**Hand-over after the visit: wind-up tin robot**

The customer sells collectable tin toys through museum and gift shops. They want a tin wind-up walking robot that stands on a table, is wound with a removable key and walks on two legs. One body has to serve ten artworks a year in editions of 2,000, so 20,000 robots a year. The artwork is full colour and changes with each edition. They reopen terms with us every year, so the body should stay the same for several years.

What they need:

- Height 130 to 170 mm. To fit their box: at most 80 mm wide with the key out, and 75 mm deep with the arms down and the legs anywhere in their stride.
- At most 150 g with the key.
- On a smooth table, one winding gives at least 0.4 m and 10 seconds of walking. Each foot visibly steps 9 mm or more.
- Each foot can still push with 0.2 N when the spring is half run down.
- It stands by itself when it has stopped.
- Their spare keys fit a 2.8 mm square, and ours must too.
- A six-year-old winds it, so the key needs at most 0.1 N m. An adult who forces it onward with 0.5 N m must not break it.
- 1,000 full windings, as shop demonstrators get wound all day.
- Both arms turn full circle by hand and stay where they are put.
- Use is indoors and dry. It is sold from age six, to EN 71-1: no cutting edges, and no moving works within reach.

We have the usual toy maker's set-up: moulding, press shop, assembly benches, printing and a toolroom. Outside suppliers cover castings, turned and headed parts, springs, rubber, plating, machining, tube and wire work, and packaging.

The designer's answer:

**What the walk asks of the spring**

The feet set the load. With the hips 101.5 mm above the table, 0.2 N at a foot is 20 N mm at the hip. If a crank pin moves each leg 37 mm below the hip on a 2 mm throw, the two legs together ask for about 2 × 0.2 × 101.5/37 × 2 = 2.2 N mm at the crank. The key may ask for at most 100 N mm, and forcing brings 500 N mm. Everything between those figures is spring and gearing.

**Shuffle, do not lift**

A robot that lifts its feet must balance on one of them. The leg centres are 17.8 mm from the middle and a foot is about 29 mm wide, so a single foot does not reach under the body's middle. Feet that did would have to interlock. Driven wheels in the feet would move the robot, but the legs would stand still.

So both feet stay on the table. Two cranks half a turn apart swing the legs, and rollers under the feet turn forward only. The foot that swings back locks and pushes the body, while the other rolls forward.

A throw of 2 mm swings each leg 3.1 degrees each way, a stroke of 2 × 101.5 × 2/37 = 11 mm. At worst one foot tilts 6.2 degrees on a roller. The heel, 9.4 mm behind that roller, then drops 1.0 mm of the 1.5 mm under the sole. A throw of 3 mm would put the heel practically on the table.

**Rollers that lock**

Each acetal roller has 24 ratchet teeth between two rubber tyres of 7 mm. One pawl could lose a whole tooth, π × 7/24 = 0.9 mm a stroke. Two tongues set half a tooth apart lose at most 0.5 mm. They are cut in one leaf of 0.05 mm stainless spring steel, clamped under the top of the foot.

**Six turns, geared 5 to 1**

Each crank turn carries the body 2 × (11 − 0.5) = 21 mm, so a 5:1 first pair gives 105 mm per turn of the key. At 3:1, five useful turns would give only 315 mm.

The mainspring is 8 × 0.2 × 680 mm. It gives 210,000 × 8 × 0.2³/12 × 2π/680 = 10.35 N mm a turn, so 62 N mm after six turns. The stress is 6 × 62/(8 × 0.2²) = 1,160 MPa, in strip that bears 1,400. The same length in 0.25 mm would reach 121 N mm after six turns, over the key's limit, and about 1,450 MPa.

Half run down, the spring gives 31 N mm, or 6.2 N mm at the crank before losses, against 2.2 needed.

The tight coil is the key's stop. Forced with 0.5 N m, it pulls on its outer end with about 500/7.5 = 67 N. A riveted loop round a 3 mm steel pillar between the motor's plates takes that. A sheet cage keeps the coils off the gears.

**Holding the pace**

A second pair, 34 to 10, drives a ten-tooth star wheel that rocks a weighted pallet. At a crank speed of 120 rpm the star turns at 408 rpm and the pallet rocks to and fro 68 times a second. The pallet has no spring of its own, so the pace falls as the mainspring runs down.

The wheels are blanked from DC01 steel, 0.8 mm for the first and 0.6 mm for the others; the gears are module 0.4. The pinions are hobbed brass, riveted into their wheels. The headed steel shafts run in holes 0.1 mm larger in two 0.6 mm plates; at the key's end the arbor carries an acetal bush that does so.

A sprung disc on the arbor drops three tongues into slots of the first wheel, so the key can wind without turning the train. Clicking over them adds an estimated 11 N mm at the key.

**Hips and shoulders on one line**

An acetal pillar spaces the motor's plates, carries both legs and props the side walls. The shoulder rod is pressed into it. Square sections in the plates stop it from turning with the arms.

Each leg is guided with 0.06 mm on each side, by the pillar's steps, the edges of the floor and dimples that slide on the side wall.

A coil spring between wall and arm presses with about 8 N. That gives an estimated 3 N mm of friction, against 0.7 N mm from the arm's weight.

**A body that is printed first**

Ten artworks on one body mean printing and varnishing the sheet flat, before cutting. Heat would then spoil the print, so welding and soldering are out. Screws fail too: an M2 thread has a pitch of 0.4 mm, more than the 0.25 mm sheet. The shells therefore close with folded tabs, mostly 3 mm wide.

The sheet is DC01 steel of 0.25 mm. In 0.4 mm the chest alone would grow from about 12 to 20 g. Only the floor, which holds the motor, is 0.4 mm; the arms' trays are 0.35 mm.

At 20,000 a year, press tools suit every sheet piece. Straight-sided pieces are folded in progressive dies. Head, deck, arms, feet and ears are drawn, so their edges are rounded. One die makes both head halves and one makes both leg channels.

Of the plastic mouldings, the hip pillar has 0.6 degrees of draft on its long walls; rollers and arbor bush have none. Cranks and key are zinc die castings. The mainspring's 1.5 mm rivet is bought. There are no cables or hoses.

**Closing it, once**

1. Build the motor on one plate: arbor with mainspring, anchor pillar, cage, wheels, shafts, hip pillar. Add the second plate, fold the first one's tangs over it, press on the cranks, then oil and run it.
2. Build the rollers into the soles, and the feet onto the legs.
3. Join the head to the deck, the back to the chest, and the deck to the chest.
4. Tab the motor to the floor, hang the legs, and lower the shell over them.
5. Press the rod through from the left with the left tray and spring on it. Add the right spring and tray, pinch the rod's tail flat and close the arms.

Tabs do not survive much refolding, so the motor cannot be serviced. The key simply pulls off.

**Check against the brief**

- Height: met, 150 mm in a range of 130 to 170.
- Width with the key out: met, 70 mm over the arms, against 80.
- Depth: met, 55 mm feet plus 11 mm of stride, 66 mm against 75.
- Mass: met on an estimate of 127 g against 150; to be weighed.
- Distance and time: 5 turns × 105 mm = 0.52 m, and 25 crank turns at 2 a second = 12.5 s. Both to be tested, as friction decides how many turns are useful.
- Step: met, 11 mm, or about 9.5 mm with the pawls' loss and all play at crank and hip taken up, against 9.
- Push of 0.2 N half run down: 2.8 times the torque needed, before losses; to be tested. With one turn left it is missed, at 2.1 N mm against 2.2.
- Standing: met on a level table, on rollers 38 mm apart. At full stride the support still reaches 19 − 11/2 = 13.5 mm before and behind the hips, and the weight lies nearly below these. The rollers turn freely forward, so it can roll off down a slope of around 5 degrees.
- Key fit: met for our own key, a 2.8 mm square in a 2.86 mm socket. The key droops a little in that play. A spare key also needs a shank under 6.5 mm across to pass the wall and the leg; to be tested with theirs.
- Winding torque: about 73 N mm with the clicks, against 100; to be tested.
- Forcing onward: the pillar sees under 90 MPa; hook, rivet and key are to be tested. Forcing the key backward while the legs are held can still damage the click. That stays open: what its three tongues bear must be worked out before release, and their 0.2 mm disc thickened if a hand can exceed it.
- 1,000 windings: to be tested.
- Arms: the right one turns full circle. The left one does so only with the key out, so that target is missed with the key in. The arm sweeps nearly the whole side wall, so a key clear of it would need another motor; before release the customer must say whether a full circle with the key out is enough. Staying put rests on the estimated friction, 3 N mm against 0.7; to be tested.
- Ten artworks: met, as only the print changes.
- EN 71-1: to be tested. The motor sits inside the shell. A floor that ended beside the legs would leave an opening of up to about 10 × 9 mm in front of each one, where the leg moves, and a child's finger fits in that. So the floor reaches across, to 0.5 mm short of the leg's foremost position. The leg travels 4.8 mm there, 44.5 mm below the hips (11 × 44.5/101.5), so the gap opens to 5.3 mm at most, too narrow for the finger. Whether it can nip a fingertip is part of the test. The rims are cut 0.25 to 0.4 mm sheet, and their burrs need watching. Rims within reach must be coined round in the press, which isn't in the model yet; those of the arm trays stand 0.3 mm off the shells, too close for a hem.

design.py (build123d, millimetres) builds the pieces and their assembly, and ends with product, the parts list, where each made piece names the folder of its shop programs. Its other words: bodies: what moves as one, the first standing still; joins: how the copies of a body hold; joints: a tree, each at 0 in the pose drawn; loops: pins that close a linkage; couples: gears, screws, belts and cables; followers: pushed along until they touch; rolls: how it runs on the floor; springs: their two ends; order: each copy with the way it comes from, and how far; show: about six seconds of the product at work; comes_out: pulls right out; along: threaded on before the wire is fixed; pushed: stays until it is moved on; bends: pressed aside as the other moves; yearly: how many are made in a year; spec: the ratings, loads, sizes and flows of such a product; drives: what moves each axis; balances: it walks, flies, swims or balances. Part 1 of 2:

FILE: design.py
"""Tin wind-up robot: printed tinplate closed with folded tabs, round a clockwork motor that shuffles two legs on ratchet rollers.

The chest looks to -y and the key is on the robot's left, at +x. Every axis runs along x.
A function with `closed` gives the piece with its tabs folded, or its end pinched or riveted; closed=False is the piece before fitting.
"""
import functools
import itertools
import math

from build123d import *


# Sheet and tabs
tin = 0.25
stout = 0.4  # lacquered sheet of the floor
bend_r = 0.3  # inside radius of bends made in a die
fold_r = 0.15  # inside radius of tabs folded by hand
tab_w, tab_lap = 3, 1.6  # a tab's width, and how far it lies on what it holds
slot_play = 0.12  # each side of a tab
draw_on = 4  # a drawn wall runs on past its rim by this much until it is trimmed

# Heights of the axes
shoulder_z = 101.5
arbor_z = 76.5

# Torso
torso_z, torso_h = 57, 50
torso_x, torso_y, prow_y = 23, 18.5, 25  # half width, half depth at the sides, depth to the chest's crease
corner_r, crease_r = 1, 4
ledge_w = 2.8  # the walls' top edges turn in under the deck
key_hole_d = 7
seam_tab_w, seam_tab_z = 4, (5, 25, 44.5)  # tabs of the side walls that hold the back
back_lip = 1.2
chest_tab_at, back_tab_x = 10.6, 8.6  # tabs through the floor: from the crease, from the middle
floor_x, floor_lip_h, lip_gap = 22, 2.3, 0.9
guide_front = -15  # from here to the back, the floor's edges guide the legs; before it the floor keeps fingers out, 0.5 short of a leg's foremost position
deck_inset, deck_h, deck_skirt, deck_r = 0.8, 4, 0.3, 1.3
deck_flat = 13  # half width of the seat for the neck
deck_tab_y, deck_tab_at = 12.6, 17

# Head
head_h, chin_z, head_r, crown_r, crown_fall = 39, 3.2, 4.3, 44, 3
head_x, head_y = (14.3, 15.5), (13.7, 15.7)  # half width and half depth, at the chin and at the crown
neck, neck_r, throat_r = 12.5, 3, 0.8
neck_tab_y = 5
ear_z, ear_d, ear_h, ear_r = 21.7, 13, 3.7, 1.7
ear_slot_w, ear_tab_w = 0.9, 2.6

# Arms; their outline is given from the shoulder, forward is -x
arm_x = 28
arm_half, arm_top = 6.9, 7.7
elbow_front, elbow_rear = (-arm_half, -12), (arm_half, -17.6)
cuff_front, cuff_rear = (-14.6, -20), (-4.9, -29.4)
wrist_front, wrist_rear = (-13.4, -26), (-11, -29.2)
hand_at, hand_d = (-16.5, -31.6), 15.4
arm_corner_r, arm_nook_r, arm_edge_r = 2.1, 0.9, 1.3
arm_thick, hand_thick, tray_h = 7, 5, 1.9
tray_t = 0.35  # the tray alone carries the arm on the rod
arm_tab_z, hand_tab_angles = -7, (125, 338)
rim_breaks = (((arm_half, arm_top), 0.6), ((-arm_half, arm_top), 0.6), (elbow_rear, 0.6), (elbow_front, 1), (wrist_front, 2.2), (wrist_rear, 2.2))  # in the tray's rim: place and half width
arm_pose = {1: -13, -1: 3}
rod_d, rod_tail_d, rod_head_d, rod_head_h = 1.8, 1.5, 3.2, 0.6
pinch_t, pinch_l = 0.4, 1.2  # a wire's end is pinched flat from the side: thickness and length, in wire diameters
coil_d, coil_wire, coil_turns, coil_free = 3, 0.45, 5, 6.9  # 8 N as fitted: 3 N mm of friction against an arm's 0.7

# Legs
leg_x, leg_y = 17.8, 1.7  # far enough forward to swing clear of the back
leg_w, leg_d, leg_top = 9, 27.6, 59
leg_tab_w, leg_tab_z = 4.4, (6.9, 36.8)  # heights on a leg count from the foot's top
wrap_l, wrap_z = 3.7, ((0.3, 4.3), (9.4, 34.2))  # flanges of the inner plate
ankle_tab_y = 8
stiffener = 2.5  # the channel runs on up to the hip inside the torso, with its flanges cut down to this
dimple_d, dimples = 1.5, ((-9, 60), (9, 60), (0, 97))  # on the channel, they slide on the side wall: y and height above the floor
guide_play = 0.06  # each side of a leg, at the hip and at the floor; the thin side wall gives if they close
hanger_w, hip_eye_r = 16, 4
window_l, window_w = 8.5, 5.5  # passes the arbor
key_window_l, key_window_w = 15, 6.6  # passes the key
pillar_d, pillar_square, hip_d, hip_step_d, hip_tip_d, hip_play = 6.8, 4.9, 4.7, 4.5, 3.6, 0.15
mouth_d, waist_l = 2.25, 6  # the pillar's bore has a waist that grips the rod's knurl and stops its shoulder
draft = 0.6  # of the long walls of mouldings
run_play, side_play = 0.1, 0.2  # of a pin in its hole, and beside a piece that moves
lead = 0.15  # chamfer of small shafts and bores

# Feet
foot_y, foot_top, sole_z = 0.9, 9, 1.5  # the soles stay off the floor when the legs are 6.2 degrees apart
foot_l, foot_w, toe_w, heel_w = 55, 29.4, 14, 17.5
foot_corner_r, foot_side_r = 3.2, 10
foot_wall = [(0, 3.7, 0.9), (0.9, 4.6, 0.7), (1.5, foot_top, 1.2)]  # inset, height and radius at each turn of the wall
sole_tab_y = 17.5
wheelbase, tyre_d, tyre_w, tyre_grip = 38, 7, 2.5, 0.3
roller_l, roller_d, roller_play, roller_float = 11, 4.4, 0.15, 0.2  # it turns on its oiled axle
axle_d, axle_head_d, axle_head_h = 1, 1.9, 0.4
click_teeth, click_d, click_depth = 24, 6, 0.28  # ratchet of a roller; with two tongues half a tooth apart it loses 0.5 of a stroke of 11
well_l, lug_w, lug_over = 8, 4.4, 1.7  # opening and axle lugs of the sole
pawl_t, pawl_w, pawl_l, pawl_x, pawl_preload = 0.05, 1, 6, 1.1, 2.5  # a tongue presses with 0.015 N and props 1.1 N; a roller drags 0.08 N mm
pawl_seat = 92  # the angle on the ratchet at which the longer tongue sits

# Motor: 50/10 to the crank and 34/10 to the escape wheel, 17 to 1 in all
module, shift, backlash = 0.4, 0.42, 0.08  # contact ratio 1.4, and 1.1 with all play taken up
main_teeth, second_teeth, pinion_teeth = 50, 34, 10
main_t, wheel_t, frame_t, frame_x = 0.8, 0.6, 0.6, 9.5
frame_front, frame_rear, frame_h, frame_eye_r = -17.5, 13.5, 33, 4.3
bridge_w, bridge_z, frame_tab_y, cover_rim = 10, (11, 26), (-12, 8), 2.4
oil_holes = ((-9.5, 26, 10), (8.5, 8, 8))  # in the cover: y, z and diameter
cage_r, cage_t, cage_rim, cage_legs, cage_turn = 10.3, 0.3, 0.5, 4, 34
cage_play, steady_play, steady_r = 0.05, 0.3, 2.3  # of the cage's tabs in the frame; its ears hold the shafts upright until the cover is on
main_x, second_x, star_x = 0.8, 3.7, 5.9
square, hub_d, seat_d, seat_play, journal_d = 2.8, 6.8, 4, 0.06, 3
arbor_end, arbor_pose = 22.6, 45
bush_d, bush_journal_d, bush_l = 6, 5.2, 9.5
strip_w, strip_t = 8, 0.2  # mainspring, 680 long
coil_steps = [0.13] * 6 + [0.225] * 26  # from one half turn's radius to the next, as it lies part wound
peak_torque = 62  # N mm, coiled tight after 6 turns: 1,160 MPa all along the strip, whose steel bears 1,400
nose_r, hook_l, notch_floor = 1, 0.2, 2.05  # its inner end hooks into the hub, with 18 N at most, as the tight coil grips by friction; it slips out if the key is turned backward
anchor_d, anchor_pivot_d, anchor_rise = 3, 2, 15
loop_tail, rivet_d, rivet_head_d, rivet_head_h = 4, 1.5, 2.6, 0.9
disc_t, catch_r, catch_w, catch_gap = 0.2, 6.5, 1.8, 0.5  # winding ratchet
catches, catch_arc, catch_root, catch_tip, catch_angle, catch_slots = 3, 60, 30, 2, 23, 12
crank_d, crank_body_d, crank_square, crank_socket, end_float = 2, 2.5, 1.5, 2.5, 0.3
throw, crank_hub_d, crank_pin_d, crank_end = 2, 4.4, 2.5, 15.6
grip, steel_grip = 0.02, 0.01  # interference in acetal and zinc, and in brass and steel; a knurl on each round shaft adds its own
spigot_d, pinion_lap = 4.1, 0.6  # a pinion's teeth run on as stubs through its wheel, and past the wheel that drives it
spindle_d, pivot_d, pivot_l, pivot_point, collar_d, collar_l = 1.6, 1, 1.8, 0.9, 2.8, 0.9
star_teeth, star_d, star_root_d, star_t, star_phase = 10, 9.4, 6, 0.6, 14.4
pallet_reach, pallet_bearing, pallet_t, pallet_bite = 10, 120, 1.5, 0.45
arch_gap, arch_w, pallet_eye_r = 0.7, 1.8, 2.4
bob_d, bob_at, bob_lean = 9.5, 9.5, 42

# Key
key_x, shank, shank_r, shank_end = 13.8, 4.5, 0.9, 33.5
socket_play, socket_draft = 0.06, 0.25
wing_t, wing_root, wing_neck, wing_notch = 1.2, 35.8, 2.9, 49.8
lobe_at, lobe_r, wing_shoulder = (48.7, 7.6), 4.1, (42.3, 11.7)

# Sizes that follow from these
deck_z = torso_z + torso_h
neck_z = deck_z + deck_h
inner_x = frame_x - frame_t
plate_x = leg_x - leg_w / 2
crank_z = arbor_z - module * (main_teeth + pinion_teeth) / 2
anchor_z = arbor_z + anchor_rise
escape_y = -module * (second_teeth + pinion_teeth) / 2
pallet_y = escape_y + pallet_reach * math.cos(math.radians(pallet_bearing))
pallet_z = crank_z + pallet_reach * math.sin(math.radians(pallet_bearing))
swing = math.degrees(math.asin(throw / (shoulder_z - crank_z)))
stride = 2 * shoulder_z * math.sin(math.radians(swing))
head_lean = math.degrees(math.atan((head_x[1] - head_x[0]) / (head_h - chin_z)))
ear_x = head_x[0] + (ear_z - chin_z) * math.tan(math.radians(head_lean))
roller_ys = (-wheelbase / 2, wheelbase / 2)
rod_ds = {1: rod_d, -1: rod_tail_d}
UP, DOWN = Vector(0, 0, 1), Vector(0, 0, -1)
ON_BASE = (Align.CENTER, Align.CENTER, Align.MIN)
SIDES = (1, -1)


# ---------------------------------------------------------------- outlines, flanges and tabs

def polar(r, angle):
    return Vector(r, 0).rotate(Axis.Z, angle)


def edge_of(a, b):
    """The direction from a to b, and the normal on its left."""
    along = (Vector(b) - Vector(a)).normalized()
    return along, UP.cross(along)


def inset(points, by):
    """An anticlockwise polygon with every side moved in."""
    moved = []
    for before, here, after in zip(points[-1:] + points, points, points[1:] + points[:1]):
        n1, n2 = edge_of(before, here)[1], edge_of(here, after)[1]
        moved.append(Vector(here) + (n1 + n2) * (by / (1 + n1.dot(n2))))
    return moved


def across(x, y, z, turn=0):
    """Places a piece with its z along the robot's x, turned about it."""
    return Plane((x, y, z), x_dir=(0, 1, 0), z_dir=(1, 0, 0)).location * Rot(0, 0, turn)


def rounded(points, radii):
    """A polygon with a radius at each corner; 0 leaves it sharp."""
    radii = radii if isinstance(radii, (list, tuple)) else [radii] * len(points)
    with BuildSketch() as outline:
        Polygon(*points, align=None)
        for point, r in zip(points, radii):
            if r:
                fillet(outline.vertices().sort_by_distance(Vector(point))[0], r)
    face = outline.sketch.face()
    return face if face.normal_at().Z > 0 else -face


def root(at, onward, side):
    """Where a flange or tab leaves a sheet: the middle of the edge, on the face toward which it folds."""
    return Plane(at, x_dir=Vector(onward).cross(Vector(side)), z_dir=side)


def leaf(width, length, t, corner):
    """The flat end of a flange, along y, with its far corners rounded."""
    with BuildPart() as flat:
        with BuildSketch():
            add(rounded([(-width / 2, 0), (width / 2, 0), (width / 2, length), (-width / 2, length)], [0, 0, corner, corner]))
        extrude(amount=-t)
    return flat.part


def flange(place, width, length, t, angle=90, r=bend_r, corner=0.5, straight=0):
    """Sheet that runs straight on from a root, bends, and ends in a flat of that length."""
    hinge = Axis((0, straight, r), (1, 0, 0))
    with BuildPart() as bent:
        with BuildSketch(Plane.XZ.offset(-straight)) as section:
            Rectangle(width, t, align=(Align.CENTER, Align.MAX))
        revolve(axis=hinge, revolution_arc=angle)
        if straight:
            extrude(section.sketch, amount=straight, dir=(0, -1, 0))
        if length:
            add((Pos(0, straight, 0) * leaf(width, length, t, corner)).rotate(hinge, angle))
    return place.location * bent.part


def tab(place, through, t, closed, width=tab_w, lap=tab_lap):
    """A tab that passes through so much sheet and is folded down on its far face."""
    straight = through - fold_r
    if closed:
        return flange(place, width, lap, t, r=fold_r, corner=0.7, straight=straight)
    return place.location * leaf(width, straight + math.pi / 2 * (fold_r + t / 2) + lap, t, 0.7)


def slot(place, t, width=tab_w, behind=slot_play, before=0, deep=2, play=slot_play):
    """The opening for the tab at that root; it may run further behind the tab, and start before the root."""
    with BuildPart() as opening:
        with Locations((0, -before, play)):
            Box(width + 2 * play, before + deep, play + t + behind, align=(Align.CENTER, Align.MIN, Align.MAX))
    return place.location * opening.part


def stepped(*steps, point=(lead, lead)):
    """Half the section of a pin, from the diameter, start and end of each step; its ends are pointed by so much a side, over that length."""
    corners = [(d / 2, z) for d, start, end in steps for z in (start, end)]
    (r0, z0), (r1, z1), (side, length) = corners[0], corners[-1], point
    return [(0, z0), (r0 - side, z0), (r0, z0 + length), *corners[1:-1], (r1, z1 - length), (r1 - side, z1), (0, z1)]


def turned(section):
    with BuildPart() as pin:
        with BuildSketch(Plane.XZ):
            Polygon(*section, align=None)
        revolve()
    return pin.part


def pinched(section, d, closed):
    """A wire whose lower end, once it is fitted, is squeezed flat between two jaws, which puts no force along it."""
    with BuildPart() as wire:
        add(turned(section))
        if closed:
            neck = Plane.XY.offset(section[0][1] + pinch_l * d)
            whole = wire.part.volume
            split(bisect_by=neck, keep=Keep.TOP)
            width = (whole - wire.part.volume) / (pinch_l * pinch_t * d**2)
            with BuildSketch(neck):
                RectangleRounded(width, pinch_t * d, pinch_t * d / 3)
            extrude(amount=-pinch_l * d)
    return wire.part


def shell_of(form):
    """A drawn shell: its form less the same form one sheet in, cut off at the rim, z = 0."""
    with BuildPart() as shell:
        add(form(0))
        add(form(tin), mode=Mode.SUBTRACT)
        split(bisect_by=Plane.XY, keep=Keep.TOP)
    return shell.part


# ---------------------------------------------------------------- torso; z = 0 is the walls' lower edge

torso_plan = [(-torso_x, torso_y), (-torso_x, -torso_y), (0, -prow_y), (torso_x, -torso_y), (torso_x, torso_y)]
wall_h = torso_h - bend_r - tin
chest_face = math.hypot(torso_x, prow_y - torso_y)


def on_chest(side, from_crease, inward, z):
    """A point of one half of the chest, so far inside its outer face, and that half's inward normal."""
    along, left = edge_of((0, -prow_y), (side * torso_x, -torso_y))
    return Vector(0, -prow_y, z) + along * from_crease + left * (side * inward), left * side


def chest_floor_tabs(z):
    return [root(at, DOWN, inward) for at, inward in (on_chest(s, chest_tab_at, tin, z) for s in SIDES)]


def back_floor_tabs(z):
    return [root((s * back_tab_x, torso_y - tin, z), DOWN, (0, -1, 0)) for s in SIDES]


def seam_tabs():
    return [root((s * (torso_x - tin), torso_y - tin, z), (0, 1, 0), (-s, 0, 0)) for s in SIDES for z in seam_tab_z]


def deck_tabs(z):
    inward = deck_inset + tin
    at_sides = [root((s * (torso_x - inward), y, z), DOWN, (-s, 0, 0)) for s in SIDES for y in (-deck_tab_y, deck_tab_y)]
    return at_sides + [root(at, DOWN, normal) for at, normal in (on_chest(s, deck_tab_at, inward, z) for s in SIDES)]


def make_chest(closed=True):
    """The creased chest and both side walls, in one folded strip."""
    ledge = ledge_w - bend_r - tin
    with BuildPart() as chest:
        with BuildSketch():
            add(rounded(torso_plan, [0, corner_r, crease_r, corner_r, 0]))
            add(rounded(inset(torso_plan, tin), [0, corner_r - tin, crease_r - tin, corner_r - tin, 0]), mode=Mode.SUBTRACT)
            split(bisect_by=Plane.XZ.offset(tin - torso_y), keep=Keep.TOP)
        extrude(amount=wall_h, dir=UP)
        for s in SIDES:
            add(flange(root((s * (torso_x - tin), 0.4, wall_h), UP, (-s, 0, 0)), 2 * torso_y - 3.6, ledge, tin))
            at, inward = on_chest(s, chest_face / 2 - 0.6, tin, wall_h)
            add(flange(root(at, UP, inward), chest_face - 4.2, ledge, tin))
        add([slot(p, tin, behind=deck_inset + 0.5, before=0.1, deep=0.9) for p in deck_tabs(torso_h)], mode=Mode.SUBTRACT)
        add([tab(p, stout, tin, closed) for p in chest_floor_tabs(0)])
        add([tab(p, tin, tin, closed, seam_tab_w, 1.1) for p in seam_tabs()])
        for s in SIDES:
            with BuildSketch(Plane.YZ), Locations((0, shoulder_z - torso_z)):
                Circle(rod_ds[s] / 2 + run_play)
            extrude(amount=s * (torso_x + 1), mode=Mode.SUBTRACT)
        with BuildSketch(Plane.YZ), Locations((0, arbor_z - torso_z)):
            Circle(key_hole_d / 2)
        extrude(amount=torso_x + 1, mode=Mode.SUBTRACT)
    return chest.part


def make_back(closed=True):
    """The back panel: its lips wrap the side walls, whose tabs come through its corners."""
    y = torso_y - tin
    with BuildPart() as back:
        with BuildSketch(Plane.XZ.offset(-y)):
            Rectangle(2 * torso_x, wall_h, align=(Align.CENTER, Align.MIN))
        extrude(amount=-tin)
        for s in SIDES:
            add(flange(root((s * torso_x, y, wall_h / 2), (s, 0, 0), (0, -1, 0)), wall_h - 1, back_lip, tin))
        add(flange(root((0, y, wall_h), UP, (0, -1, 0)), 2 * (torso_x - ledge_w) - 1, ledge_w - bend_r - tin, tin))
        add([slot(p, tin, seam_tab_w, behind=1, before=bend_r + 0.2) for p in seam_tabs()], mode=Mode.SUBTRACT)
        add([tab(p, stout, tin, closed) for p in back_floor_tabs(0)])
    return back.part


def frame_floor_tabs(side):
    return [root((side * inner_x, y, 0), DOWN, (-side, 0, 0)) for y in frame_tab_y]


def make_floor():
    """The floor carries the motor and guides the legs; its lips stand outside the chest and the back."""
    front_y = -prow_y + (prow_y - torso_y) * floor_x / torso_x
    lip_l = floor_x * chest_face / torso_x - lip_gap - 0.4
    guide_x = plate_x - guide_play
    half = [(floor_x, front_y), (floor_x, guide_front), (guide_x, guide_front), (guide_x, torso_y)]
    with BuildPart() as floor:
        with BuildSketch():
            Polygon((0, -prow_y), *half, *[(-x, y) for x, y in half[::-1]], align=None)
        extrude(amount=stout, dir=DOWN)
        add(flange(root((0, torso_y, 0), (0, 1, 0), UP), 2 * guide_x, floor_lip_h - bend_r, stout, corner=1.1))
        for s in SIDES:
            at, inward = on_chest(s, lip_gap + lip_l / 2, 0, 0)
            add(flange(root(at, -inward, UP), lip_l, floor_lip_h - bend_r, stout, corner=1.1))
        add([slot(p, tin, behind=1, before=bend_r + 0.2) for p in chest_floor_tabs(0) + back_floor_tabs(0)], mode=Mode.SUBTRACT)
        add([slot(p, frame_t, before=1) for s in SIDES for p in frame_floor_tabs(s)], mode=Mode.SUBTRACT)
    return floor.part


@functools.cache
def deck_form(depth):
    """The hipped roof of the deck, so far under its outer face."""
    eaves = inset(torso_plan, deck_inset + deck_r)
    tip_y = deck_flat * (1 + (prow_y - torso_y) / torso_x)
    seat = [(-deck_flat, deck_flat), (-deck_flat, -deck_flat), (0, -tip_y), (deck_flat, -deck_flat), (deck_flat, deck_flat)]
    with BuildPart() as form:
        ConvexPolyhedron([Vector(p) + UP * z for points, z in ((eaves, -draw_on), (eaves, deck_skirt), (seat, deck_h - deck_r)) for p in points])
        offset(amount=deck_r - depth, kind=Kind.ARC)
    return form.part


def neck_tabs(z):
    """Of the front shell; those of the rear one lie half a turn on."""
    return [root((0, tin - neck, z), DOWN, (0, 1, 0))] + [root((s * (neck - tin), -neck_tab_y, z), DOWN, (-s, 0, 0)) for s in SIDES]


def deck_slots():
    return [Rot(0, 0, turn) * slot(p, tin, before=0.5, deep=1) for p in neck_tabs(deck_h) for turn in (0, 180)]


def make_deck(closed=True):
    with BuildPart() as deck:
        add(shell_of(deck_form))
        add(deck_slots(), mode=Mode.SUBTRACT)
        add([tab(p, tin, tin, closed, lap=1.2) for p in deck_tabs(0)])
    return deck.part


# ---------------------------------------------------------------- head; z = 0 is the neck's lower edge

@functools.cache
def head_form(depth):
    """Head and neck, so far under their outer face."""
    with BuildPart() as form:
        ConvexPolyhedron([(i * (x - head_r), j * (y - head_r), z) for x, y, z in zip(head_x, head_y, (chin_z, head_h)) for i in SIDES for j in SIDES])
        split(bisect_by=Plane.XY.offset(chin_z + head_r), keep=Keep.TOP)
        with Locations(Pos(0, 0, head_h) * Rot(crown_fall, 0, 0) * Pos(0, 0, -crown_r)):
            Cylinder(crown_r - head_r, 4 * head_y[1], rotation=(90, 0, 0), mode=Mode.INTERSECT)
        offset(amount=head_r - depth, kind=Kind.ARC)
        with BuildSketch(Plane.XY.offset(depth - draw_on)):
            RectangleRounded(2 * (neck - depth), 2 * (neck - depth), neck_r - depth)
        extrude(amount=draw_on + chin_z + head_r)
        fillet([e for e in form.edges(Select.NEW) if e.center().Z > 0], throat_r + depth)
    return form.part


def ear_place(side):
    return Location((side * ear_x, 0, ear_z), (0, side * (90 + head_lean), 0))


def ear_tabs():
    return [root((0, s * (ear_d / 2 - tin - 0.07), 0), DOWN, (0, -s, 0)) for s in SIDES]


def ear_slots():
    return [ear_place(s) * slot(ear_tabs()[1], tin, behind=ear_slot_w - tin - slot_play, before=1) for s in SIDES]


def make_head_shell(closed=True):
    """Half the head with half the neck; face and back come from one die."""
    with BuildPart() as shell:
        add(shell_of(head_form))
        split(bisect_by=Plane.XZ, keep=Keep.TOP)
        add(ear_slots(), mode=Mode.SUBTRACT)
        add([tab(p, tin, tin, closed) for p in neck_tabs(0)])
    return shell.part


@functools.cache
def ear_form(depth):
    with BuildPart() as form:
        with Locations((0, 0, -draw_on)):
            Cylinder(ear_d / 2 - depth, draw_on + ear_h - depth, align=ON_BASE)
        fillet(form.edges().sort_by(Axis.Z)[-1], ear_r - depth)
    return form.part


def make_ear(closed=True):
    """A cup whose two tabs bridge the seam and hold the head shut."""
    with BuildPart() as ear:
        add(shell_of(ear_form))
        add([tab(p, tin, tin, closed, ear_tab_w) for p in ear_tabs()])
    return ear.part


# ---------------------------------------------------------------- arms; the shoulder is the origin, z points away from the body

@functools.cache
def arm_outline(by):
    """The outline of the arm's tray, moved in."""
    points = [(arm_half, arm_top), (-arm_half, arm_top), elbow_front, cuff_front, wrist_front, wrist_rear, cuff_rear, elbow_rear]
    with BuildSketch() as outline:
        add(rounded(points, [arm_corner_r, arm_corner_r, arm_nook_r, arm_corner_r, 0, 0, arm_corner_r, arm_corner_r]))
        with Locations(hand_at):
            Circle(hand_d / 2)
        fillet([outline.vertices().sort_by_distance(Vector(p))[0] for p in (wrist_front, wrist_rear)], arm_nook_r)
        if by:
            offset(amount=-by)
    return outline.sketch


arm_inset = tray_t + bend_r  # the shell stands on the tray's floor, inside its rim


@functools.cache
def tray_form(depth):
    """The tray, so far inside its outer face; its back is z = 0."""
    with BuildPart() as form:
        with BuildSketch(Plane.XY.offset(depth)):
            add(arm_outline(depth))
        extrude(amount=tray_h + draw_on)
        fillet(form.edges().group_by(Axis.Z)[0], arm_inset - depth)
    return form.part


@functools.cache
def arm_form(depth):
    """The arm's shell, so far under its outer face; it thins toward the hand."""
    fall = (arm_thick - hand_thick) / (arm_top - hand_at[1] + hand_d / 2)
    crown = Plane((0, arm_top, arm_thick - tray_t), z_dir=(0, -fall, 1)).offset(-depth)
    with BuildPart() as form:
        with BuildSketch(Plane.XY.offset(-draw_on)):
            add(arm_outline(arm_inset + depth))
        extrude(amount=draw_on + arm_thick)
        split(bisect_by=crown, keep=Keep.BOTTOM)
        fillet(form.faces().sort_by(Axis.Z)[-1].edges(), arm_edge_r - depth)
    return form.part


def arm_tabs(z):
    inward = arm_inset + tin
    hand = [root(Vector(hand_at) + polar(hand_d / 2 - inward - 0.06, angle) + UP * z, DOWN, polar(-1, angle)) for angle in hand_tab_angles]
    return [root((s * (arm_half - inward), arm_tab_z, z), DOWN, (-s, 0, 0)) for s in SIDES] + hand


def make_left_arm_shell(closed=True):
    with BuildPart() as shell:
        add(shell_of(arm_form))
        add([tab(p, tray_t, tin, closed) for p in arm_tabs(0)])
    return shell.part


def make_right_arm_shell(closed=True):
    with BuildPart() as shell:
        add(make_left_arm_shell(closed))
        mirror(about=Plane.XY, mode=Mode.REPLACE)
    return shell.part


def tray_notches():
    """Openings in the tray's rim: for the shell's tabs, and breaks at its corners and nooks."""
    with BuildPart() as breaks:
        with BuildSketch(Plane.XY.offset(-1)):
            for near, r in rim_breaks:
                with Locations(arm_outline(tray_t / 2).wire().closest_points(Vector(near))[0]):
                    Circle(r)
            add(arm_outline(arm_inset + 0.1), mode=Mode.SUBTRACT)
        extrude(amount=tray_h + 2)
    return [slot(p, tin, tab_w + 0.6, behind=2, before=tray_h, deep=1) for p in arm_tabs(tray_t)] + list(breaks.solids())


def arm_tray(side):
    """The arm's inner plate: a shallow tray, notched for the shell's tabs."""
    with BuildPart() as tray:
        add(tray_form(0))
        add(tray_form(tray_t), mode=Mode.SUBTRACT)
        split(bisect_by=Plane.XY.offset(tray_h), keep=Keep.BOTTOM)
        add(tray_notches(), mode=Mode.SUBTRACT)
        Hole((rod_ds[side] + run_play) / 2)
    return tray.part


def make_left_arm_tray():
    return arm_tray(1)


def make_right_arm_tray():
    with BuildPart() as tray:
        add(arm_tray(-1))
        mirror(about=Plane.XY, mode=Mode.REPLACE)
    return tray.part


rod_x = arm_x + tray_t
rod_section = stepped((rod_tail_d, -rod_x - pinch_l * rod_tail_d, waist_l / 2), (rod_d, waist_l / 2, rod_x), (rod_head_d, rod_x, rod_x + rod_head_h), point=(0.3, 0.3))


def make_shoulder_rod(closed=True):
    """Headed wire, knurled beside a shoulder that stops in the hip pillar; its tail is pinched flat inside the right arm."""
    return pinched(rod_section, rod_tail_d, closed)


def tube(outer_d, bore_d, length):
    with BuildPart() as piece:
        with BuildSketch():
            Circle(outer_d / 2)
            Circle(bore_d / 2, mode=Mode.SUBTRACT)
        extrude(amount=length)
    return piece.part


def make_shoulder_spring():
    """Presses the arm against the rod's end, so that it stays where it is put."""
    return tube(coil_d, coil_d - 2 * coil_wire, arm_x - torso_x)


# ---------------------------------------------------------------- legs; the origin is the middle of the ankle, x points outward

leg_h = leg_top - foot_top


def leg_tabs():
    return [root((tin - leg_w / 2, s * (leg_d / 2 - tin), z), (-1, 0, 0), (0, -s, 0)) for s in SIDES for z in leg_tab_z]


def ankle_tabs(side, y=0, z=0):
    return [root((side * (leg_w / 2 - tin), y + s * ankle_tab_y, z), DOWN, (-side, 0, 0)) for s in SIDES]


dimple_h = torso_x - tin - guide_play - leg_x - leg_w / 2
dimple_places = [Vector(leg_w / 2, y, z - foot_top) for y, z in dimples]


def make_leg_channel(closed=True):
    """The leg's outer face and edges. Its hip slot suits either side, so that one die serves both legs."""
    web, x = leg_d / 2 - tin - bend_r, leg_w / 2 - tin
    hip, arbor = shoulder_z - foot_top, arbor_z - foot_top
    half = [(web, 0), (web, hip), (web - 1, hip), (leg_y + hip_eye_r, hip + hip_eye_r)]
    radii = [0, 0, 0, 5]
    with BuildPart() as channel:
        with BuildSketch(Plane.YZ.offset(x)):
            add(rounded(half + [(-y, z) for y, z in half[::-1]], radii + radii[::-1]))
            with Locations((0, hip)):
                SlotCenterToCenter(2 * leg_y, hip_tip_d + hip_play, mode=Mode.SUBTRACT)
            with Locations((0, arbor)):
                SlotOverall(key_window_l, key_window_w, mode=Mode.SUBTRACT)
        extrude(amount=tin)
        for s in SIDES:
            add(flange(root((x, s * web, hip / 2), (0, s, 0), (-1, 0, 0)), hip, leg_w - 2 * tin - bend_r, tin, corner=0.3))
        with BuildSketch(Plane.XZ), Locations((leg_w / 2 - stiffener, leg_h)):
            RectangleRounded(2 * leg_w, hip, 2, align=(Align.MAX, Align.MIN))
        extrude(amount=leg_d, both=True, mode=Mode.SUBTRACT)
        for depth, mode in ((0, Mode.ADD), (tin, Mode.SUBTRACT)):
            with Locations(*[Plane(at - Vector(depth, 0, 0), z_dir=(1, 0, 0)) for at in dimple_places]):
                Cone(dimple_d / 2 + dimple_h, dimple_d / 2, dimple_h, align=ON_BASE, mode=mode)
        add([tab(p, tin, tin, closed, leg_tab_w, 2) for p in leg_tabs()])
        add([tab(p, tin + pawl_t, tin, closed) for p in ankle_tabs(1)])
    return channel.part


def make_left_leg_plate(closed=True):
    """The leg's inner face; it runs on up into the torso, hangs on the hip pillar and takes the crank pin in a slot."""
    hip, arbor, crank = [Vector(-leg_y, z - foot_top) for z in (shoulder_z, arbor_z, crank_z)]
    half, waist = leg_d / 2, arbor.Y + window_w
    front, rear = hip.X - hanger_w / 2, hip.X + hanger_w / 2
    with BuildPart() as plate:
        with BuildSketch(Plane.YZ.offset(-leg_w / 2)):
            outline = [(-half, 0), (half, 0), (half, leg_h), (rear, leg_h), (rear, waist), (hip.X + hip_eye_r, hip.Y + hip_eye_r),
                       (hip.X - hip_eye_r, hip.Y + hip_eye_r), (front, waist), (front, leg_h), (-half, leg_h)]
            add(rounded(outline, [0, 0, 0.5, 1, 10, 3.5, 3.5, 10, 1, 0.5]))
            with Locations(hip):
                Circle((hip_d + hip_play) / 2, mode=Mode.SUBTRACT)
            with Locations(arbor):
                SlotOverall(window_l, window_w, mode=Mode.SUBTRACT)
            with Locations(crank):
                SlotOverall(2 * throw + crank_pin_d + 1, crank_pin_d + run_play, rotation=90, mode=Mode.SUBTRACT)
        extrude(amount=tin)
        for s in SIDES:
            for low, high in wrap_z:
                add(flange(root((tin - leg_w / 2, s * half, (low + high) / 2), (0, s, 0), (1, 0, 0)), high - low, wrap_l - tin - bend_r, tin, corner=0.8))
        add([slot(p, tin, leg_tab_w, behind=1) for p in leg_tabs()], mode=Mode.SUBTRACT)
        add([tab(p, tin + pawl_t, tin, closed) for p in ankle_tabs(-1)])
    return plate.part


def make_right_leg_plate(closed=True):
    with BuildPart() as plate:
        add(make_left_leg_plate(closed))
        mirror(about=Plane.YZ, mode=Mode.REPLACE)
    return plate.part


def make_hip_pillar():
    """Spaces the motor's plates, carries both legs between its steps and the side walls, and props these; its squares keep it and the shoulder rod from turning."""
    shoulder, step, end = plate_x - guide_play, leg_x + leg_w / 2 - tin - guide_play, torso_x - tin
    waist_r, bore_r = (rod_tail_d - grip) / 2, (rod_d + 0.05) / 2
    with BuildPart() as pillar:
        with BuildSketch():
            Circle(pillar_d / 2)
        extrude(amount=inner_x, taper=draft)
        with BuildSketch(Plane.XY.offset(inner_x)):
            RectangleRounded(pillar_square, pillar_square, 0.6)
        extrude(amount=shoulder - inner_x, taper=draft)
        with Locations((0, 0, shoulder)):
            Cone(hip_d / 2, hip_step_d / 2, step - shoulder, align=ON_BASE)
        with Locations((0, 0, step)):
            Cylinder(hip_tip_d / 2, end - step, align=ON_BASE)
        chamfer(pillar.edges().sort_by(Axis.Z)[-1], lead)
        with BuildSketch(Plane.XZ):
            Polygon((0, 0), (waist_r, 0), (waist_r, waist_l / 2), (bore_r, waist_l / 2), (mouth_d / 2, end - lead), (mouth_d / 2 + lead, end), (0, end), align=None)
        revolve(mode=Mode.SUBTRACT)
        mirror(about=Plane.XY)
    return pillar.part


# ---------------------------------------------------------------- feet; the origin is the middle of the rim

rim_z = sole_z + tin
lug_x = (roller_l + roller_float) / 2
click_w = roller_l - 2 * tyre_w
foot_plan = [(toe_w / 2, -foot_l / 2), (foot_w / 2, 0), (heel_w / 2, foot_l / 2), (-heel_w / 2, foot_l / 2), (-foot_w / 2, 0), (-toe_w / 2, -foot_l / 2)]


def foot_outline(by):
    return rounded(inset(foot_plan, by), [r - by for r in (foot_corner_r, foot_side_r, foot_corner_r) * 2])


@functools.cache
def foot_form(depth):
    """The stepped shoe, so far under its outer face."""
    wall = [(0, -draw_on)] + [(-by, z - rim_z) for by, z, _ in foot_wall] + [(-foot_w, foot_top - rim_z)]
    turns = inset(wall, depth)[1:-1]
    levels = [Vector(-depth, -draw_on)] + turns
    with BuildPart() as form:
        for low, high in zip(levels, levels[1:]):
            extrude(Pos(0, 0, low.Y) * foot_outline(-low.X), amount=high.Y - low.Y, taper=math.degrees(math.atan2(low.X - high.X, high.Y - low.Y)))
        for turn, (_, _, r), convex in zip(turns, foot_wall, (1, -1, 1)):
            fillet(form.edges().filter_by_position(Axis.Z, turn.Y - 0.001, turn.Y + 0.001), r - convex * depth)
    return form.part


def sole_tabs(z):
    places = []
    for a, b in ((0, 1), (1, 2), (3, 4), (4, 5)):
        start, (along, inward) = Vector(foot_plan[a]), edge_of(foot_plan[a], foot_plan[b])
        y = math.copysign(sole_tab_y, foot_plan[a][1] + foot_plan[b][1])
        places.append(root(start + along * ((y - start.Y) / along.Y) + inward * tin + UP * z, DOWN, inward))
    return places


def ankle_slots(z):
    return [slot(p, tin, before=1, deep=1) for s in SIDES for p in ankle_tabs(s, leg_y - foot_y, z)]


def make_foot(closed=True):
    with BuildPart() as foot:
        add(shell_of(foot_form))
        add(ankle_slots(foot_top - rim_z), mode=Mode.SUBTRACT)
        add([tab(p, tin, tin, closed) for p in sole_tabs(0)])
    return foot.part


def make_sole():
    """Closes the foot; two pairs of lugs, bent up out of the wells, carry the rollers."""
    axle_z = tyre_d / 2 - rim_z
    with BuildPart() as sole:
        with BuildSketch():
            add(foot_outline(0))
            with Locations(*[(0, y - foot_y) for y in roller_ys]):
                RectangleRounded(2 * (lug_x + tin + 0.3), well_l, 0.5, mode=Mode.SUBTRACT)
        extrude(amount=-tin)
        for y in roller_ys:
            for s in SIDES:
                add(flange(root((s * (lug_x + tin + bend_r), y - foot_y, 0), (-s, 0, 0), UP), lug_w, axle_z + lug_over - bend_r, tin, corner=1.5))
        with BuildSketch(Plane.YZ), Locations(*[(y - foot_y, axle_z) for y in roller_ys]):
            Circle((axle_d + run_play) / 2)
        extrude(amount=foot_w / 2, both=True, mode=Mode.SUBTRACT)
        add([slot(p, tin, behind=1, before=0.1) for p in sole_tabs(0)], mode=Mode.SUBTRACT)
    return sole.part


def make_roller():
    """A hub for two tyres with ratchet teeth between them; it turns forward only."""
    pitch = 360 / click_teeth
    with BuildPart() as roller:
        with BuildSketch():
            Polygon(*[polar(r, k * pitch + a) for k in range(click_teeth) for r, a in ((click_d / 2 - click_depth, 0), (click_d / 2, 0), (click_d / 2, 2))], align=None)
        extrude(amount=click_w / 2, both=True)
        Cylinder(roller_d / 2, roller_l)
        Hole((axle_d + roller_play) / 2)
        chamfer([e for end in (0, -1) for e in roller.edges().group_by(Axis.Z)[end]], 0.25)
    return roller.part


def make_tyre():
    with BuildPart() as tyre:
        add(tube(tyre_d, roller_d - tyre_grip, tyre_w))
        fillet(tyre.edges().filter_by(GeomType.CIRCLE).group_by(SortBy.RADIUS)[-1], 0.5)
    return tyre.part


axle_x = lug_x + tin
axle_section = stepped((axle_d, -axle_x - pinch_l * axle_d, axle_x), (axle_head_d, axle_x, axle_x + axle_head_h))


def make_axle(closed=True):
    """A pin that slips through lugs and roller up to its head; its tail is pinched flat."""
    return pinched(axle_section, axle_d, closed)


pawl_tip = polar(click_d / 2 - click_depth + 0.02, pawl_seat)  # from the roller's axis: rearward, up
pawl_slope = math.degrees(math.asin((foot_top - tin - pawl_t - tyre_d / 2 - pawl_tip.Y) / pawl_l))
pawl_bend_r = 4 * pawl_t
half_tooth = math.pi * (click_d - click_depth) / click_teeth / 2


def make_pawl_spring():
    """A leaf under the foot's top, held by the leg's tabs; two staggered tongues point forward into each roller's teeth."""
    run = pawl_l * math.cos(math.radians(pawl_slope)) + pawl_bend_r * math.sin(math.radians(pawl_slope))
    front, rear = [y - foot_y + pawl_tip.X + run for y in roller_ys]
    window, rim = 2 * pawl_x + pawl_w + 1.4, 1
    with BuildPart() as spring:
        with BuildSketch():
            with Locations((0, leg_y - foot_y)):
                RectangleRounded(leg_w + 3, 2 * ankle_tab_y + tab_w + 2, 1)
            with Locations((0, front)):
                RectangleRounded(window + 3, rear + rim - front, 1, align=(Align.CENTER, Align.MIN))
            with Locations((0, rear)):
                Rectangle(window, pawl_l + 1, align=(Align.CENTER, Align.MAX), mode=Mode.SUBTRACT)
        extrude(amount=-pawl_t)
        for y in (front, rear):
            for x, length in ((pawl_x, pawl_l), (-pawl_x, pawl_l - half_tooth)):
                add(flange(root((x, y, -pawl_t), (0, -1, 0), DOWN), pawl_w, length, pawl_t, pawl_slope, pawl_bend_r, 0.1))
        add(ankle_slots(0), mode=Mode.SUBTRACT)
    return spring.part


# ---------------------------------------------------------------- motor, whose round pieces have their axis along z

def gear_outline(teeth, moved):
    """Involute teeth of 20 degrees, shifted by `moved` modules; the first tooth points along x. The backlash comes off the wheels."""
    pitch_r, pressure = module * teeth / 2, math.radians(20)
    base_r, root_r = pitch_r * math.cos(pressure), pitch_r + (moved - 1.25) * module
    tip_r = pitch_r + (moved + 1) * module
    thick = module * (math.pi / 2 + 2 * moved * math.tan(pressure)) - backlash * (moved < 0)

    def half_angle(r):
        roll = math.acos(min(base_r / r, 1))
        return math.degrees(thick / (2 * pitch_r) + math.tan(pressure) - pressure - math.tan(roll) + roll)

    start_r = max(base_r, root_r)
    flank = (start_r, (start_r + tip_r) / 2, tip_r)
    with BuildLine() as tooth:
        for s in SIDES:
            ThreePointArc(*[polar(r, s * half_angle(r)) for r in flank])
            if root_r < base_r:
                Line(*[polar(r, s * half_angle(r)) for r in (root_r, base_r)])
        Line(*[polar(tip_r, s * half_angle(tip_r)) for s in SIDES])
        Line(polar(root_r, half_angle(root_r)), polar(root_r, 360 / teeth - half_angle(root_r)))
    with BuildSketch() as gear:
        make_face([edge.rotate(Axis.Z, k * 360 / teeth) for k in range(teeth) for edge in tooth.edges()])
    return gear.sketch


def frame_outline(rim):
    """A side of the frame in y and z, from the floor; `rim` widens it at both ends."""
    front, rear, top = frame_front - rim, frame_rear + rim, shoulder_z - torso_z + frame_eye_r
    corner = 1.5 if rim else 0
    with BuildSketch() as side:
        add(rounded([(front, 0), (rear, 0), (rear, frame_h), (frame_eye_r + 3, frame_h), (frame_eye_r, top), (-frame_eye_r, top), (-frame_eye_r - 3, frame_h), (front, frame_h)],
                    [corner, corner, 1, 2, 3, 3, 2, 1]))
        with Locations((0, shoulder_z - torso_z)):
            RectangleRounded(pillar_square + run_play, pillar_square + run_play, 0.3, mode=Mode.SUBTRACT)
        for y, z, d in ((0, anchor_z, anchor_pivot_d), (0, crank_z, crank_d), (escape_y, crank_z, pivot_d), (pallet_y, pallet_z, pivot_d)):
            with Locations((y, z - torso_z)):
                Circle((d + run_play) / 2, mode=Mode.SUBTRACT)
    return side.sketch


def bridge_ends():
    """The root of each bridge on the frame, and of its tang at the cover."""
    return [(root((-inner_x, y, z), (0, s, 0), (1, 0, 0)), root((inner_x, y + s * frame_t, z), (1, 0, 0), (0, -s, 0)))
            for y, s in ((frame_front, -1), (frame_rear, 1)) for z in bridge_z]


def cage_ways():
    return [polar(1, cage_turn + k * 360 / cage_legs) for k in range(cage_legs)]


def cage_tabs():
    """In the cage's coordinates, at the frame's inner face."""
    return [root(way * cage_r + DOWN * inner_x, DOWN, -way) for way in cage_ways()]


def make_motor_frame(closed=True):
    """The right side of the motor, with four bridges across to the cover and slots for the spring's cage."""
    with BuildPart() as frame:
        with BuildSketch(Plane.YZ.offset(-frame_x)):
            add(frame_outline(0))
            with Locations((0, arbor_z - torso_z)):
                Circle((journal_d + run_play) / 2, mode=Mode.SUBTRACT)
        extrude(amount=frame_t)
        add([across(0, 0, arbor_z - torso_z) * slot(p, cage_t, behind=frame_t - cage_t, play=cage_play) for p in cage_tabs()], mode=Mode.SUBTRACT)
        for bridge, tang in bridge_ends():
            add(flange(bridge, bridge_w, 2 * inner_x - frame_t, frame_t, r=frame_t, corner=0.3))
            add(tab(tang, frame_t, frame_t, closed))
        add([tab(p, stout, frame_t, closed) for p in frame_floor_tabs(-1)])
    return frame.part


def make_motor_cover(closed=True):
    with BuildPart() as cover:
        with BuildSketch(Plane.YZ.offset(inner_x)):
            add(frame_outline(cover_rim))
            with Locations((0, arbor_z - torso_z)):
                Circle((bush_journal_d + run_play) / 2, mode=Mode.SUBTRACT)
            for y, z, d in oil_holes:
                with Locations((y, z)):
                    Circle(d / 2, mode=Mode.SUBTRACT)
        extrude(amount=frame_t)
        add([slot(tang, frame_t) for _, tang in bridge_ends()], mode=Mode.SUBTRACT)
        add([tab(p, stout, frame_t, closed) for p in frame_floor_tabs(1)])
    return cover.part


disc_x = main_x + main_t + 0.05
hub_x = side_play - inner_x
cage_x = hub_x + strip_w + side_play
arbor_start = -frame_x - 0.8
first_coil_r = (hub_d + strip_t) / 2
hook_r = nose_r + strip_t / 2
hook_tip = Vector(first_coil_r - hook_r - hook_l, -hook_r)


def make_spring_cage(closed=True):
    """A plate on four legs: it shuts the mainspring in, away from the gears, and its ears steady the shafts."""
    shafts = [((0, anchor_rise), anchor_d + run_play), ((0, crank_z - arbor_z), crank_body_d + steady_play),
              ((escape_y, crank_z - arbor_z), spindle_d + steady_play), ((pallet_y, pallet_z - arbor_z), spindle_d + steady_play)]
    leg_w = tab_w + 1.4
    with BuildPart() as cage:
        with BuildSketch(Plane.XY.offset(cage_x)):
            Circle(cage_r + cage_rim)
            for at, d in shafts:
                SlotCenterPoint(Vector(at) / 2, at, max(2 * steady_r, d + 2))
            with PolarLocations(cage_r - bend_r, cage_legs, cage_turn):
                Rectangle(cage_r, leg_w + 1.2, align=(Align.MIN, Align.CENTER), mode=Mode.SUBTRACT)
            for at, d in [((0, 0), hub_d + steady_play), *shafts]:
                with Locations(at):
                    Circle(d / 2, mode=Mode.SUBTRACT)
        extrude(amount=cage_t)
        for way in cage_ways():
            add(flange(root(way * (cage_r - bend_r) + UP * cage_x, way, DOWN), leg_w, cage_x + inner_x - bend_r, cage_t, corner=0.2))
        add([tab(p, frame_t, cage_t, closed) for p in cage_tabs()])
    return cage.part


def make_arbor():
    """Journal, hub, seat for the main wheel, and the square for ratchet and key. The hub is notched from end to end: a round nose takes the mainspring's hook, and the floor is its ramp."""
    with BuildPart() as arbor:
        with BuildSketch(Plane.XY.offset(hub_x)) as hub:
            Circle(hub_d / 2)
            with Locations((notch_floor, -nose_r)):
                Rectangle(hub_d, hub_d, align=(Align.MIN, Align.MAX), mode=Mode.SUBTRACT)
            fillet(hub.vertices().sort_by_distance((hub_d / 2, -nose_r))[0], nose_r)
        extrude(amount=main_x - hub_x)
        for d, start, end in ((journal_d, arbor_start, hub_x), (seat_d, main_x, disc_x)):
            with Locations((0, 0, start)):
                Cylinder(d / 2, end - start, align=ON_BASE)
        with Locations((0, 0, disc_x)):
            Box(square, square, arbor_end - disc_x, align=ON_BASE)
        chamfer(arbor.edges().group_by(Axis.Z)[0], 0.3)
        with Locations((0, 0, arbor_end)):  # the square is pointed, to lead the key on
            Cone(square / 2 - 0.2 + 2 * arbor_end, square / 2 - 0.2, 2 * arbor_end, align=(Align.CENTER, Align.CENTER, Align.MAX), mode=Mode.INTERSECT)
    return arbor.part


def make_arbor_bush():
    """Rides on the square, backed by the cover: it holds the ratchet disc to the main wheel and is the arbor's journal."""
    shoulder = inner_x - 0.1 - disc_x - disc_t
    with BuildPart() as bush:
        Cylinder(bush_d / 2, shoulder, align=ON_BASE)
        Cylinder(bush_journal_d / 2, bush_l, align=ON_BASE)
        chamfer(bush.edges().sort_by(Axis.Z)[-1], 0.4)
        Box(square - grip, square - grip, 4 * shoulder, mode=Mode.SUBTRACT)
    return bush.part


*coil_radii, last_coil_r = itertools.accumulate(coil_steps, initial=first_coil_r)
loop_r, loop_gap = (anchor_d + run_play + strip_t) / 2, 0.02
loop_turn = math.degrees(math.acos((strip_t + loop_gap) / (2 * loop_r)))
leave_angle = math.degrees(math.asin((last_coil_r + loop_r) / anchor_rise))  # where the strip leaves the coil for the anchor pillar
leave_run = anchor_rise * math.cos(math.radians(leave_angle))
rivet_run = leave_run - 2 * loop_r * math.sin(math.radians(loop_turn)) - loop_tail / 2
rivet_grip = 2 * strip_t + loop_gap

def on_strip(run):
    """The outer face of the doubled strip so far from where it leaves the coil, in the spring's coordinates."""
    out = polar(1, leave_angle - arbor_pose)
    return Plane(out * (last_coil_r - strip_t / 2 + rivet_grip) + UP.cross(out) * run + UP * strip_w / 2, x_dir=UP, z_dir=out)


def mainspring_bends():
    """Radius and angle of each arc from the inner hook to the outer loop, and the straight run after it; a negative angle turns right."""
    return [(hook_r, 90, 0), *[(r, 180, 0) for r in coil_radii], (last_coil_r, (leave_angle - arbor_pose) % 360, leave_run),
            (loop_r, -180, 0), (loop_r, -loop_turn, 0), (loop_r, loop_turn, loop_tail)]


def make_mainspring():
    """Hardened strip with soft ends, part wound: its hook lies in the arbor's notch, its riveted loop round the anchor pillar. Coiled tight, it stops the key."""
    with BuildPart() as spring:
        with BuildSketch():
            with BuildLine():
                faces = []
                for left in (strip_t / 2, -strip_t / 2):
                    start = hook_tip + (0, left)
                    line = Line(start, start + (hook_l, 0))
                    for r, angle, run in mainspring_bends():
                        line = JernArc(line @ 1, line % 1, r - left * math.copysign(1, angle), angle)
                        if run:
                            line = Line(line @ 1, line @ 1 + line % 1 * run)
                    faces.append((start, line @ 1))
                for ends in zip(*faces):
                    Line(*ends)
            make_face()
        extrude(amount=strip_w, dir=UP)
        with BuildSketch(on_strip(rivet_run)):
            Circle(rivet_d / 2)
        extrude(amount=-rivet_grip, mode=Mode.SUBTRACT)
    return spring.part


def make_spring_rivet():
    with BuildPart() as rivet:
        with BuildSketch(Plane.XZ):
            with BuildLine():
                upper = Polyline((0, rivet_head_h), (0, -rivet_grip - rivet_head_h))
                for face, top in ((0, upper @ 0), (-rivet_grip, upper @ 1)):
                    TangentArc(top, (rivet_head_d / 2, face), tangent=(1, 0))
                Polyline((rivet_head_d / 2, 0), (rivet_d / 2, 0), (rivet_d / 2, -rivet_grip), (rivet_head_d / 2, -rivet_grip))
            make_face()
        revolve()
    return rivet.part


shaft_x = inner_x - side_play / 2
anchor_section = stepped((anchor_pivot_d, -frame_x - 0.6, -shaft_x), (anchor_d, -shaft_x, shaft_x), (anchor_pivot_d, shaft_x, frame_x + 0.6), point=(0.4, 0.5))


def make_anchor_pillar():
    """Stands in both plates and takes the mainspring's pull."""
    return turned(anchor_section)


catch_reach = (catch_tip + 4 * disc_t * math.tan(math.radians(catch_angle))) * math.cos(math.radians(catch_angle)) + disc_t * math.sin(math.radians(catch_angle))


def make_main_wheel():
    """Turns freely on the arbor; the ratchet's tongues drive it by the ends of its slots, and bear deep in its thickness. The slots are wider outward, where the tips' corners swing."""
    inside, outside = 0.3, 0.6
    with BuildPart() as wheel:
        with BuildSketch():
            add(gear_outline(main_teeth, -shift))
            Circle((seat_d + seat_play) / 2, mode=Mode.SUBTRACT)
            with PolarLocations(catch_r - catch_w / 2 - inside, catch_slots, arbor_pose - 270), Locations((0, catch_reach + 0.02)):
                RectangleRounded(inside + catch_w + outside, catch_reach - 0.1, 0.25, align=(Align.MIN, Align.MAX), mode=Mode.SUBTRACT)
        extrude(amount=main_t)
    return wheel.part


def sector(r, width, start, end):
    """A strip of that width along an arc."""
    with BuildSketch() as strip:
        with BuildLine():
            inner, outer = [CenterArc((0, 0), r + s * width / 2, start, end - start) for s in (-1, 1)]
            Line(inner @ 0, outer @ 0)
            Line(inner @ 1, outer @ 1)
        make_face()
    return strip.sketch


def make_ratchet_disc():
    """Three sprung tongues, whose bent tips drop into the main wheel's slots and ride out of them as the key winds. They reach deep enough to hold through the arbor's end float."""
    turns = [k * 360 / catches for k in range(catches)]
    with BuildPart() as disc:
        with BuildSketch():
            Circle(catch_r - catch_w / 2 - catch_gap)
            Rectangle(square + 0.05, square + 0.05, mode=Mode.SUBTRACT)
            for turn in turns:
                add(sector(catch_r - catch_gap, catch_w + 2 * catch_gap, turn - catch_arc - catch_root, turn - catch_arc))
                add(sector(catch_r, catch_w, turn - catch_arc, turn))
        extrude(amount=disc_t)
        for turn in turns:
            add(flange(root(polar(catch_r, turn), polar(1, turn + 90), DOWN), catch_w, catch_tip, disc_t, catch_angle, 4 * disc_t, 0.2))
    return disc.part


spigot_head = (pallet_t - star_t) / 2
collar_x = star_x + star_t + spigot_head
crank_pinion_x, escape_pinion_x = main_x - pinion_lap, second_x - 2 * pinion_lap


@functools.cache
def spigot_outline():
    """The stubs of a pinion's teeth, which key its wheel."""
    with BuildSketch() as stubs:
        add(gear_outline(pinion_teeth, shift))
        Circle(spigot_d / 2, mode=Mode.INTERSECT)
    return stubs.sketch


def pinion(shaft_d, start, wheel_x, t, closed):
    """Teeth, and a spigot of their stubs that is riveted over the wheel."""
    bore = shaft_d - steel_grip
    with BuildPart() as piece:
        with BuildSketch(Plane.XY.offset(start)):
            add(gear_outline(pinion_teeth, shift))
        extrude(amount=wheel_x - start, dir=UP)
        with BuildSketch(Plane.XY.offset(wheel_x)):
            add(spigot_outline())
        hole = math.pi * bore**2 / 4
        tail = spigot_head * (math.pi * spigot_d**2 / 4 - hole) / (spigot_outline().area - hole)
        extrude(amount=t + (0 if closed else tail), dir=UP)
        if closed:
            with Locations((0, 0, wheel_x + t)):
                Cylinder(spigot_d / 2, spigot_head, align=ON_BASE)
        Hole(bore / 2)
        chamfer(piece.edges().filter_by(GeomType.CIRCLE).group_by(SortBy.RADIUS)[0].filter_by(lambda e: e.is_closed), lead)
    return piece.part


def make_crank_pinion(closed=True):
    return pinion(crank_d, crank_pinion_x, second_x, wheel_t, closed)


def make_escape_pinion(closed=True):
    return pinion(spindle_d, escape_pinion_x, star_x, star_t, closed)


def make_second_wheel():
    with BuildPart() as wheel:
        with BuildSketch():
            add(gear_outline(second_teeth, -shift))
            add(spigot_outline(), mode=Mode.SUBTRACT)
        extrude(amount=wheel_t)
    return wheel.part


def make_escape_wheel():
    half = 180 / star_teeth
    points = [polar(d / 2, star_phase + (2 * k + j) * half) for k in range(star_teeth) for j, d in enumerate((star_d + 0.5, star_root_d))]
    with BuildPart() as wheel:
        with BuildSketch():
            add(rounded(points, [0.2, 0.3] * star_teeth))
            add(spigot_outline(), mode=Mode.SUBTRACT)
        extrude(amount=star_t)
    return wheel.part


def make_pallet():
    """An anchor over three and a half teeth, with a bob whose inertia sets the pace; the escape wheel lies toward -y."""
    half_span = 3.5 * 180 / star_teeth
    tip_r, arch_r = star_d / 2 - pallet_bite, star_d / 2 + arch_gap
    wedge = arch_r - tip_r
    corners = ((wedge, wedge), (0, 0), (wedge, -wedge), (wedge + arch_w, -wedge))
    half = [polar(arch_r + 0.3, 90 - half_span / 3)] + [Vector(tip_r + x, y).rotate(Axis.Z, 90 - half_span) for x, y in corners]
    half = [p - Vector(0, pallet_reach) for p in half] + [Vector(pallet_eye_r, pallet_eye_r)]
    radii = [2, 0.5, 0.1, 0.5, 0.8, 2]
    with BuildPart() as pallet:
        with BuildSketch():
            add(rounded(half + [Vector(-p.X, p.Y) for p in half[::-1]], radii + radii[::-1]))
            Rectangle(3, bob_at, rotation=-bob_lean, align=(Align.CENTER, Align.MIN))
            with Locations(polar(bob_at, 90 - bob_lean)):
                Circle(bob_d / 2)
            Circle((spindle_d - steel_grip) / 2, mode=Mode.SUBTRACT)
        extrude(amount=pallet_t)
    return pallet.part


spindle_section = stepped((pivot_d, -shaft_x - pivot_l, -shaft_x), (spindle_d - 2 * lead / 1.5, -shaft_x, -shaft_x + 0.4), (spindle_d, -shaft_x + 0.8, collar_x),
                          (collar_d, collar_x, collar_x + collar_l), (spindle_d, collar_x + collar_l, shaft_x), (pivot_d, shaft_x, shaft_x + pivot_l), point=(0.4, pivot_point))


def make_spindle():
    """Carries the escape pinion or the pallet on a knurl, pressed up to its collar; its shoulders set the end float, and its pointed pivots find the plates' holes."""
    return turned(spindle_section)


crank_x = frame_x + end_float / 2
crankshaft_end = crank_x + crank_socket
crankshaft_section = stepped((crank_d, -crankshaft_end, end_float / 2 - inner_x), (crank_body_d, end_float / 2 - inner_x, crank_pinion_x), (crank_d, crank_pinion_x, crankshaft_end), point=(0.4, 0.4))


def make_crankshaft():
    """Straight, with a knurl and a shoulder for the pinion, and a square at each end for a crank."""
    with BuildPart() as shaft:
        add(turned(crankshaft_section))
        for s in SIDES:
            with BuildSketch(Plane.XY.offset(s * crank_x)):
                Circle(crank_d)
                Rectangle(crank_square, crank_square, mode=Mode.SUBTRACT)
            extrude(amount=s * crank_socket, mode=Mode.SUBTRACT)
    return shaft.part


def make_crank():
    """Pressed on the shaft's square until this bottoms in the socket; the two stand half a turn apart, and the legs keep them on."""
    hub_l, side = plate_x - end_float - crank_x, crank_square - grip
    hub_r, boss_r = crank_hub_d / 2, crank_pin_d / 2 + 0.4
    lean = math.degrees(math.asin((hub_r - boss_r) / throw))
    with BuildPart() as crank:
        with BuildSketch():
            Circle(hub_r)
            with Locations((0, throw)):
                Circle(boss_r)
            Polygon(polar(hub_r, lean), polar(boss_r, lean) + (0, throw), polar(boss_r, 180 - lean) + (0, throw), polar(hub_r, 180 - lean), align=None)
        extrude(amount=hub_l, taper=1.5)
        with Locations((0, throw, hub_l)):
            Cylinder(crank_pin_d / 2, crank_end - crank_x - hub_l, align=ON_BASE)
        chamfer(crank.edges().sort_by(Axis.Z)[-1], 0.4)
        with BuildSketch():
            RectangleRounded(side, side, 0.15)
        extrude(amount=crank_socket, mode=Mode.SUBTRACT)
        chamfer(crank.faces().sort_by(Axis.Z)[0].inner_wires()[0].edges(), lead)
    return crank.part


# ---------------------------------------------------------------- key; z is its axis, as far out as from the robot's middle

def key_socket():
    with BuildPart() as socket:
        for z in (key_x, arbor_end):
            side = square + socket_play + 2 * (arbor_end - z) * math.tan(math.radians(socket_draft))
            with BuildSketch(Plane.XY.offset(z)):
                RectangleRounded(side, side, 0.1, rotation=arbor_pose)
        loft()
    return socket.part


def make_key():
    """Two lobes on a square shank."""
    lobe_x, lobe_y = lobe_at
    notch_y = lobe_y - math.sqrt(lobe_r**2 - (wing_notch - lobe_x) ** 2)
    half = [(shank_end - 1, wing_neck - 0.45), (wing_root, wing_neck), wing_shoulder, (lobe_x, lobe_y + lobe_r), (wing_notch, notch_y)]
    with BuildPart() as key:
        with BuildSketch(Plane((0, 0, 0), x_dir=UP, z_dir=(-1, 0, 0))):
            add(rounded(half + [(x, -y) for x, y in half[::-1]], [0, 2, 7, 0, 0, 0, 0, 7, 2, 0]))
            with Locations((lobe_x, lobe_y), (lobe_x, -lobe_y)):
                Circle(lobe_r)
        extrude(amount=wing_t / 2, both=True)
        with BuildSketch(Plane.XY.offset(key_x)):
            RectangleRounded(shank, shank, shank_r, rotation=arbor_pose)
        extrude(amount=shank_end - key_x)
        with BuildSketch(Plane.XY.offset(shank_end)):
            RectangleRounded(shank, shank, shank_r, rotation=arbor_pose)
        extrude(amount=wing_root + 1.5 - shank_end, taper=25)
        add(key_socket(), mode=Mode.SUBTRACT)
    return key.part


if __name__ == "__main__":
    head_shell, ear, shoulder_spring, channel = make_head_shell(), make_ear(), make_shoulder_spring(), make_leg_channel()
    foot, sole, pawl_spring, roller, tyre, axle, spindle = make_foot(), make_sole(), make_pawl_spring(), make_roller(), make_tyre(), make_axle(), make_spindle()
    on_floor, on_neck = Location((0, 0, torso_z)), Location((0, 0, neck_z))
    roller_places = [across(s * leg_x, y, tyre_d / 2, pawl_seat + 0.7) for s in SIDES for y in roller_ys]
    escape_turn, on_hub, crank = 180 / pinion_teeth, across(hub_x, 0, arbor_z, arbor_pose), make_crank()
    assembly = Compound(children=[
        on_floor * make_chest(),  # Chest-1
        on_floor * make_back(),  # Back-1
        on_floor * make_floor(),  # Floor-1
        Location((0, 0, deck_z)) * make_deck(),  # Deck-1
        *[on_neck * Rot(0, 0, turn) * head_shell for turn in (0, 180)],  # Head shell
        *[on_neck * ear_place(s) * ear for s in SIDES],  # Ear
        across(0, 0, shoulder_z) * make_shoulder_rod(),  # Shoulder rod-1
        *[across(x, 0, shoulder_z) * shoulder_spring for x in (torso_x, -arm_x)],  # Shoulder spring
        across(arm_x, 0, shoulder_z, arm_pose[1]) * make_left_arm_tray(),  # Left arm tray-1
        across(arm_x + tray_t, 0, shoulder_z, arm_pose[1]) * make_left_arm_shell(),  # Left arm shell-1
        across(-arm_x, 0, shoulder_z, arm_pose[-1]) * make_right_arm_tray(),  # Right arm tray-1
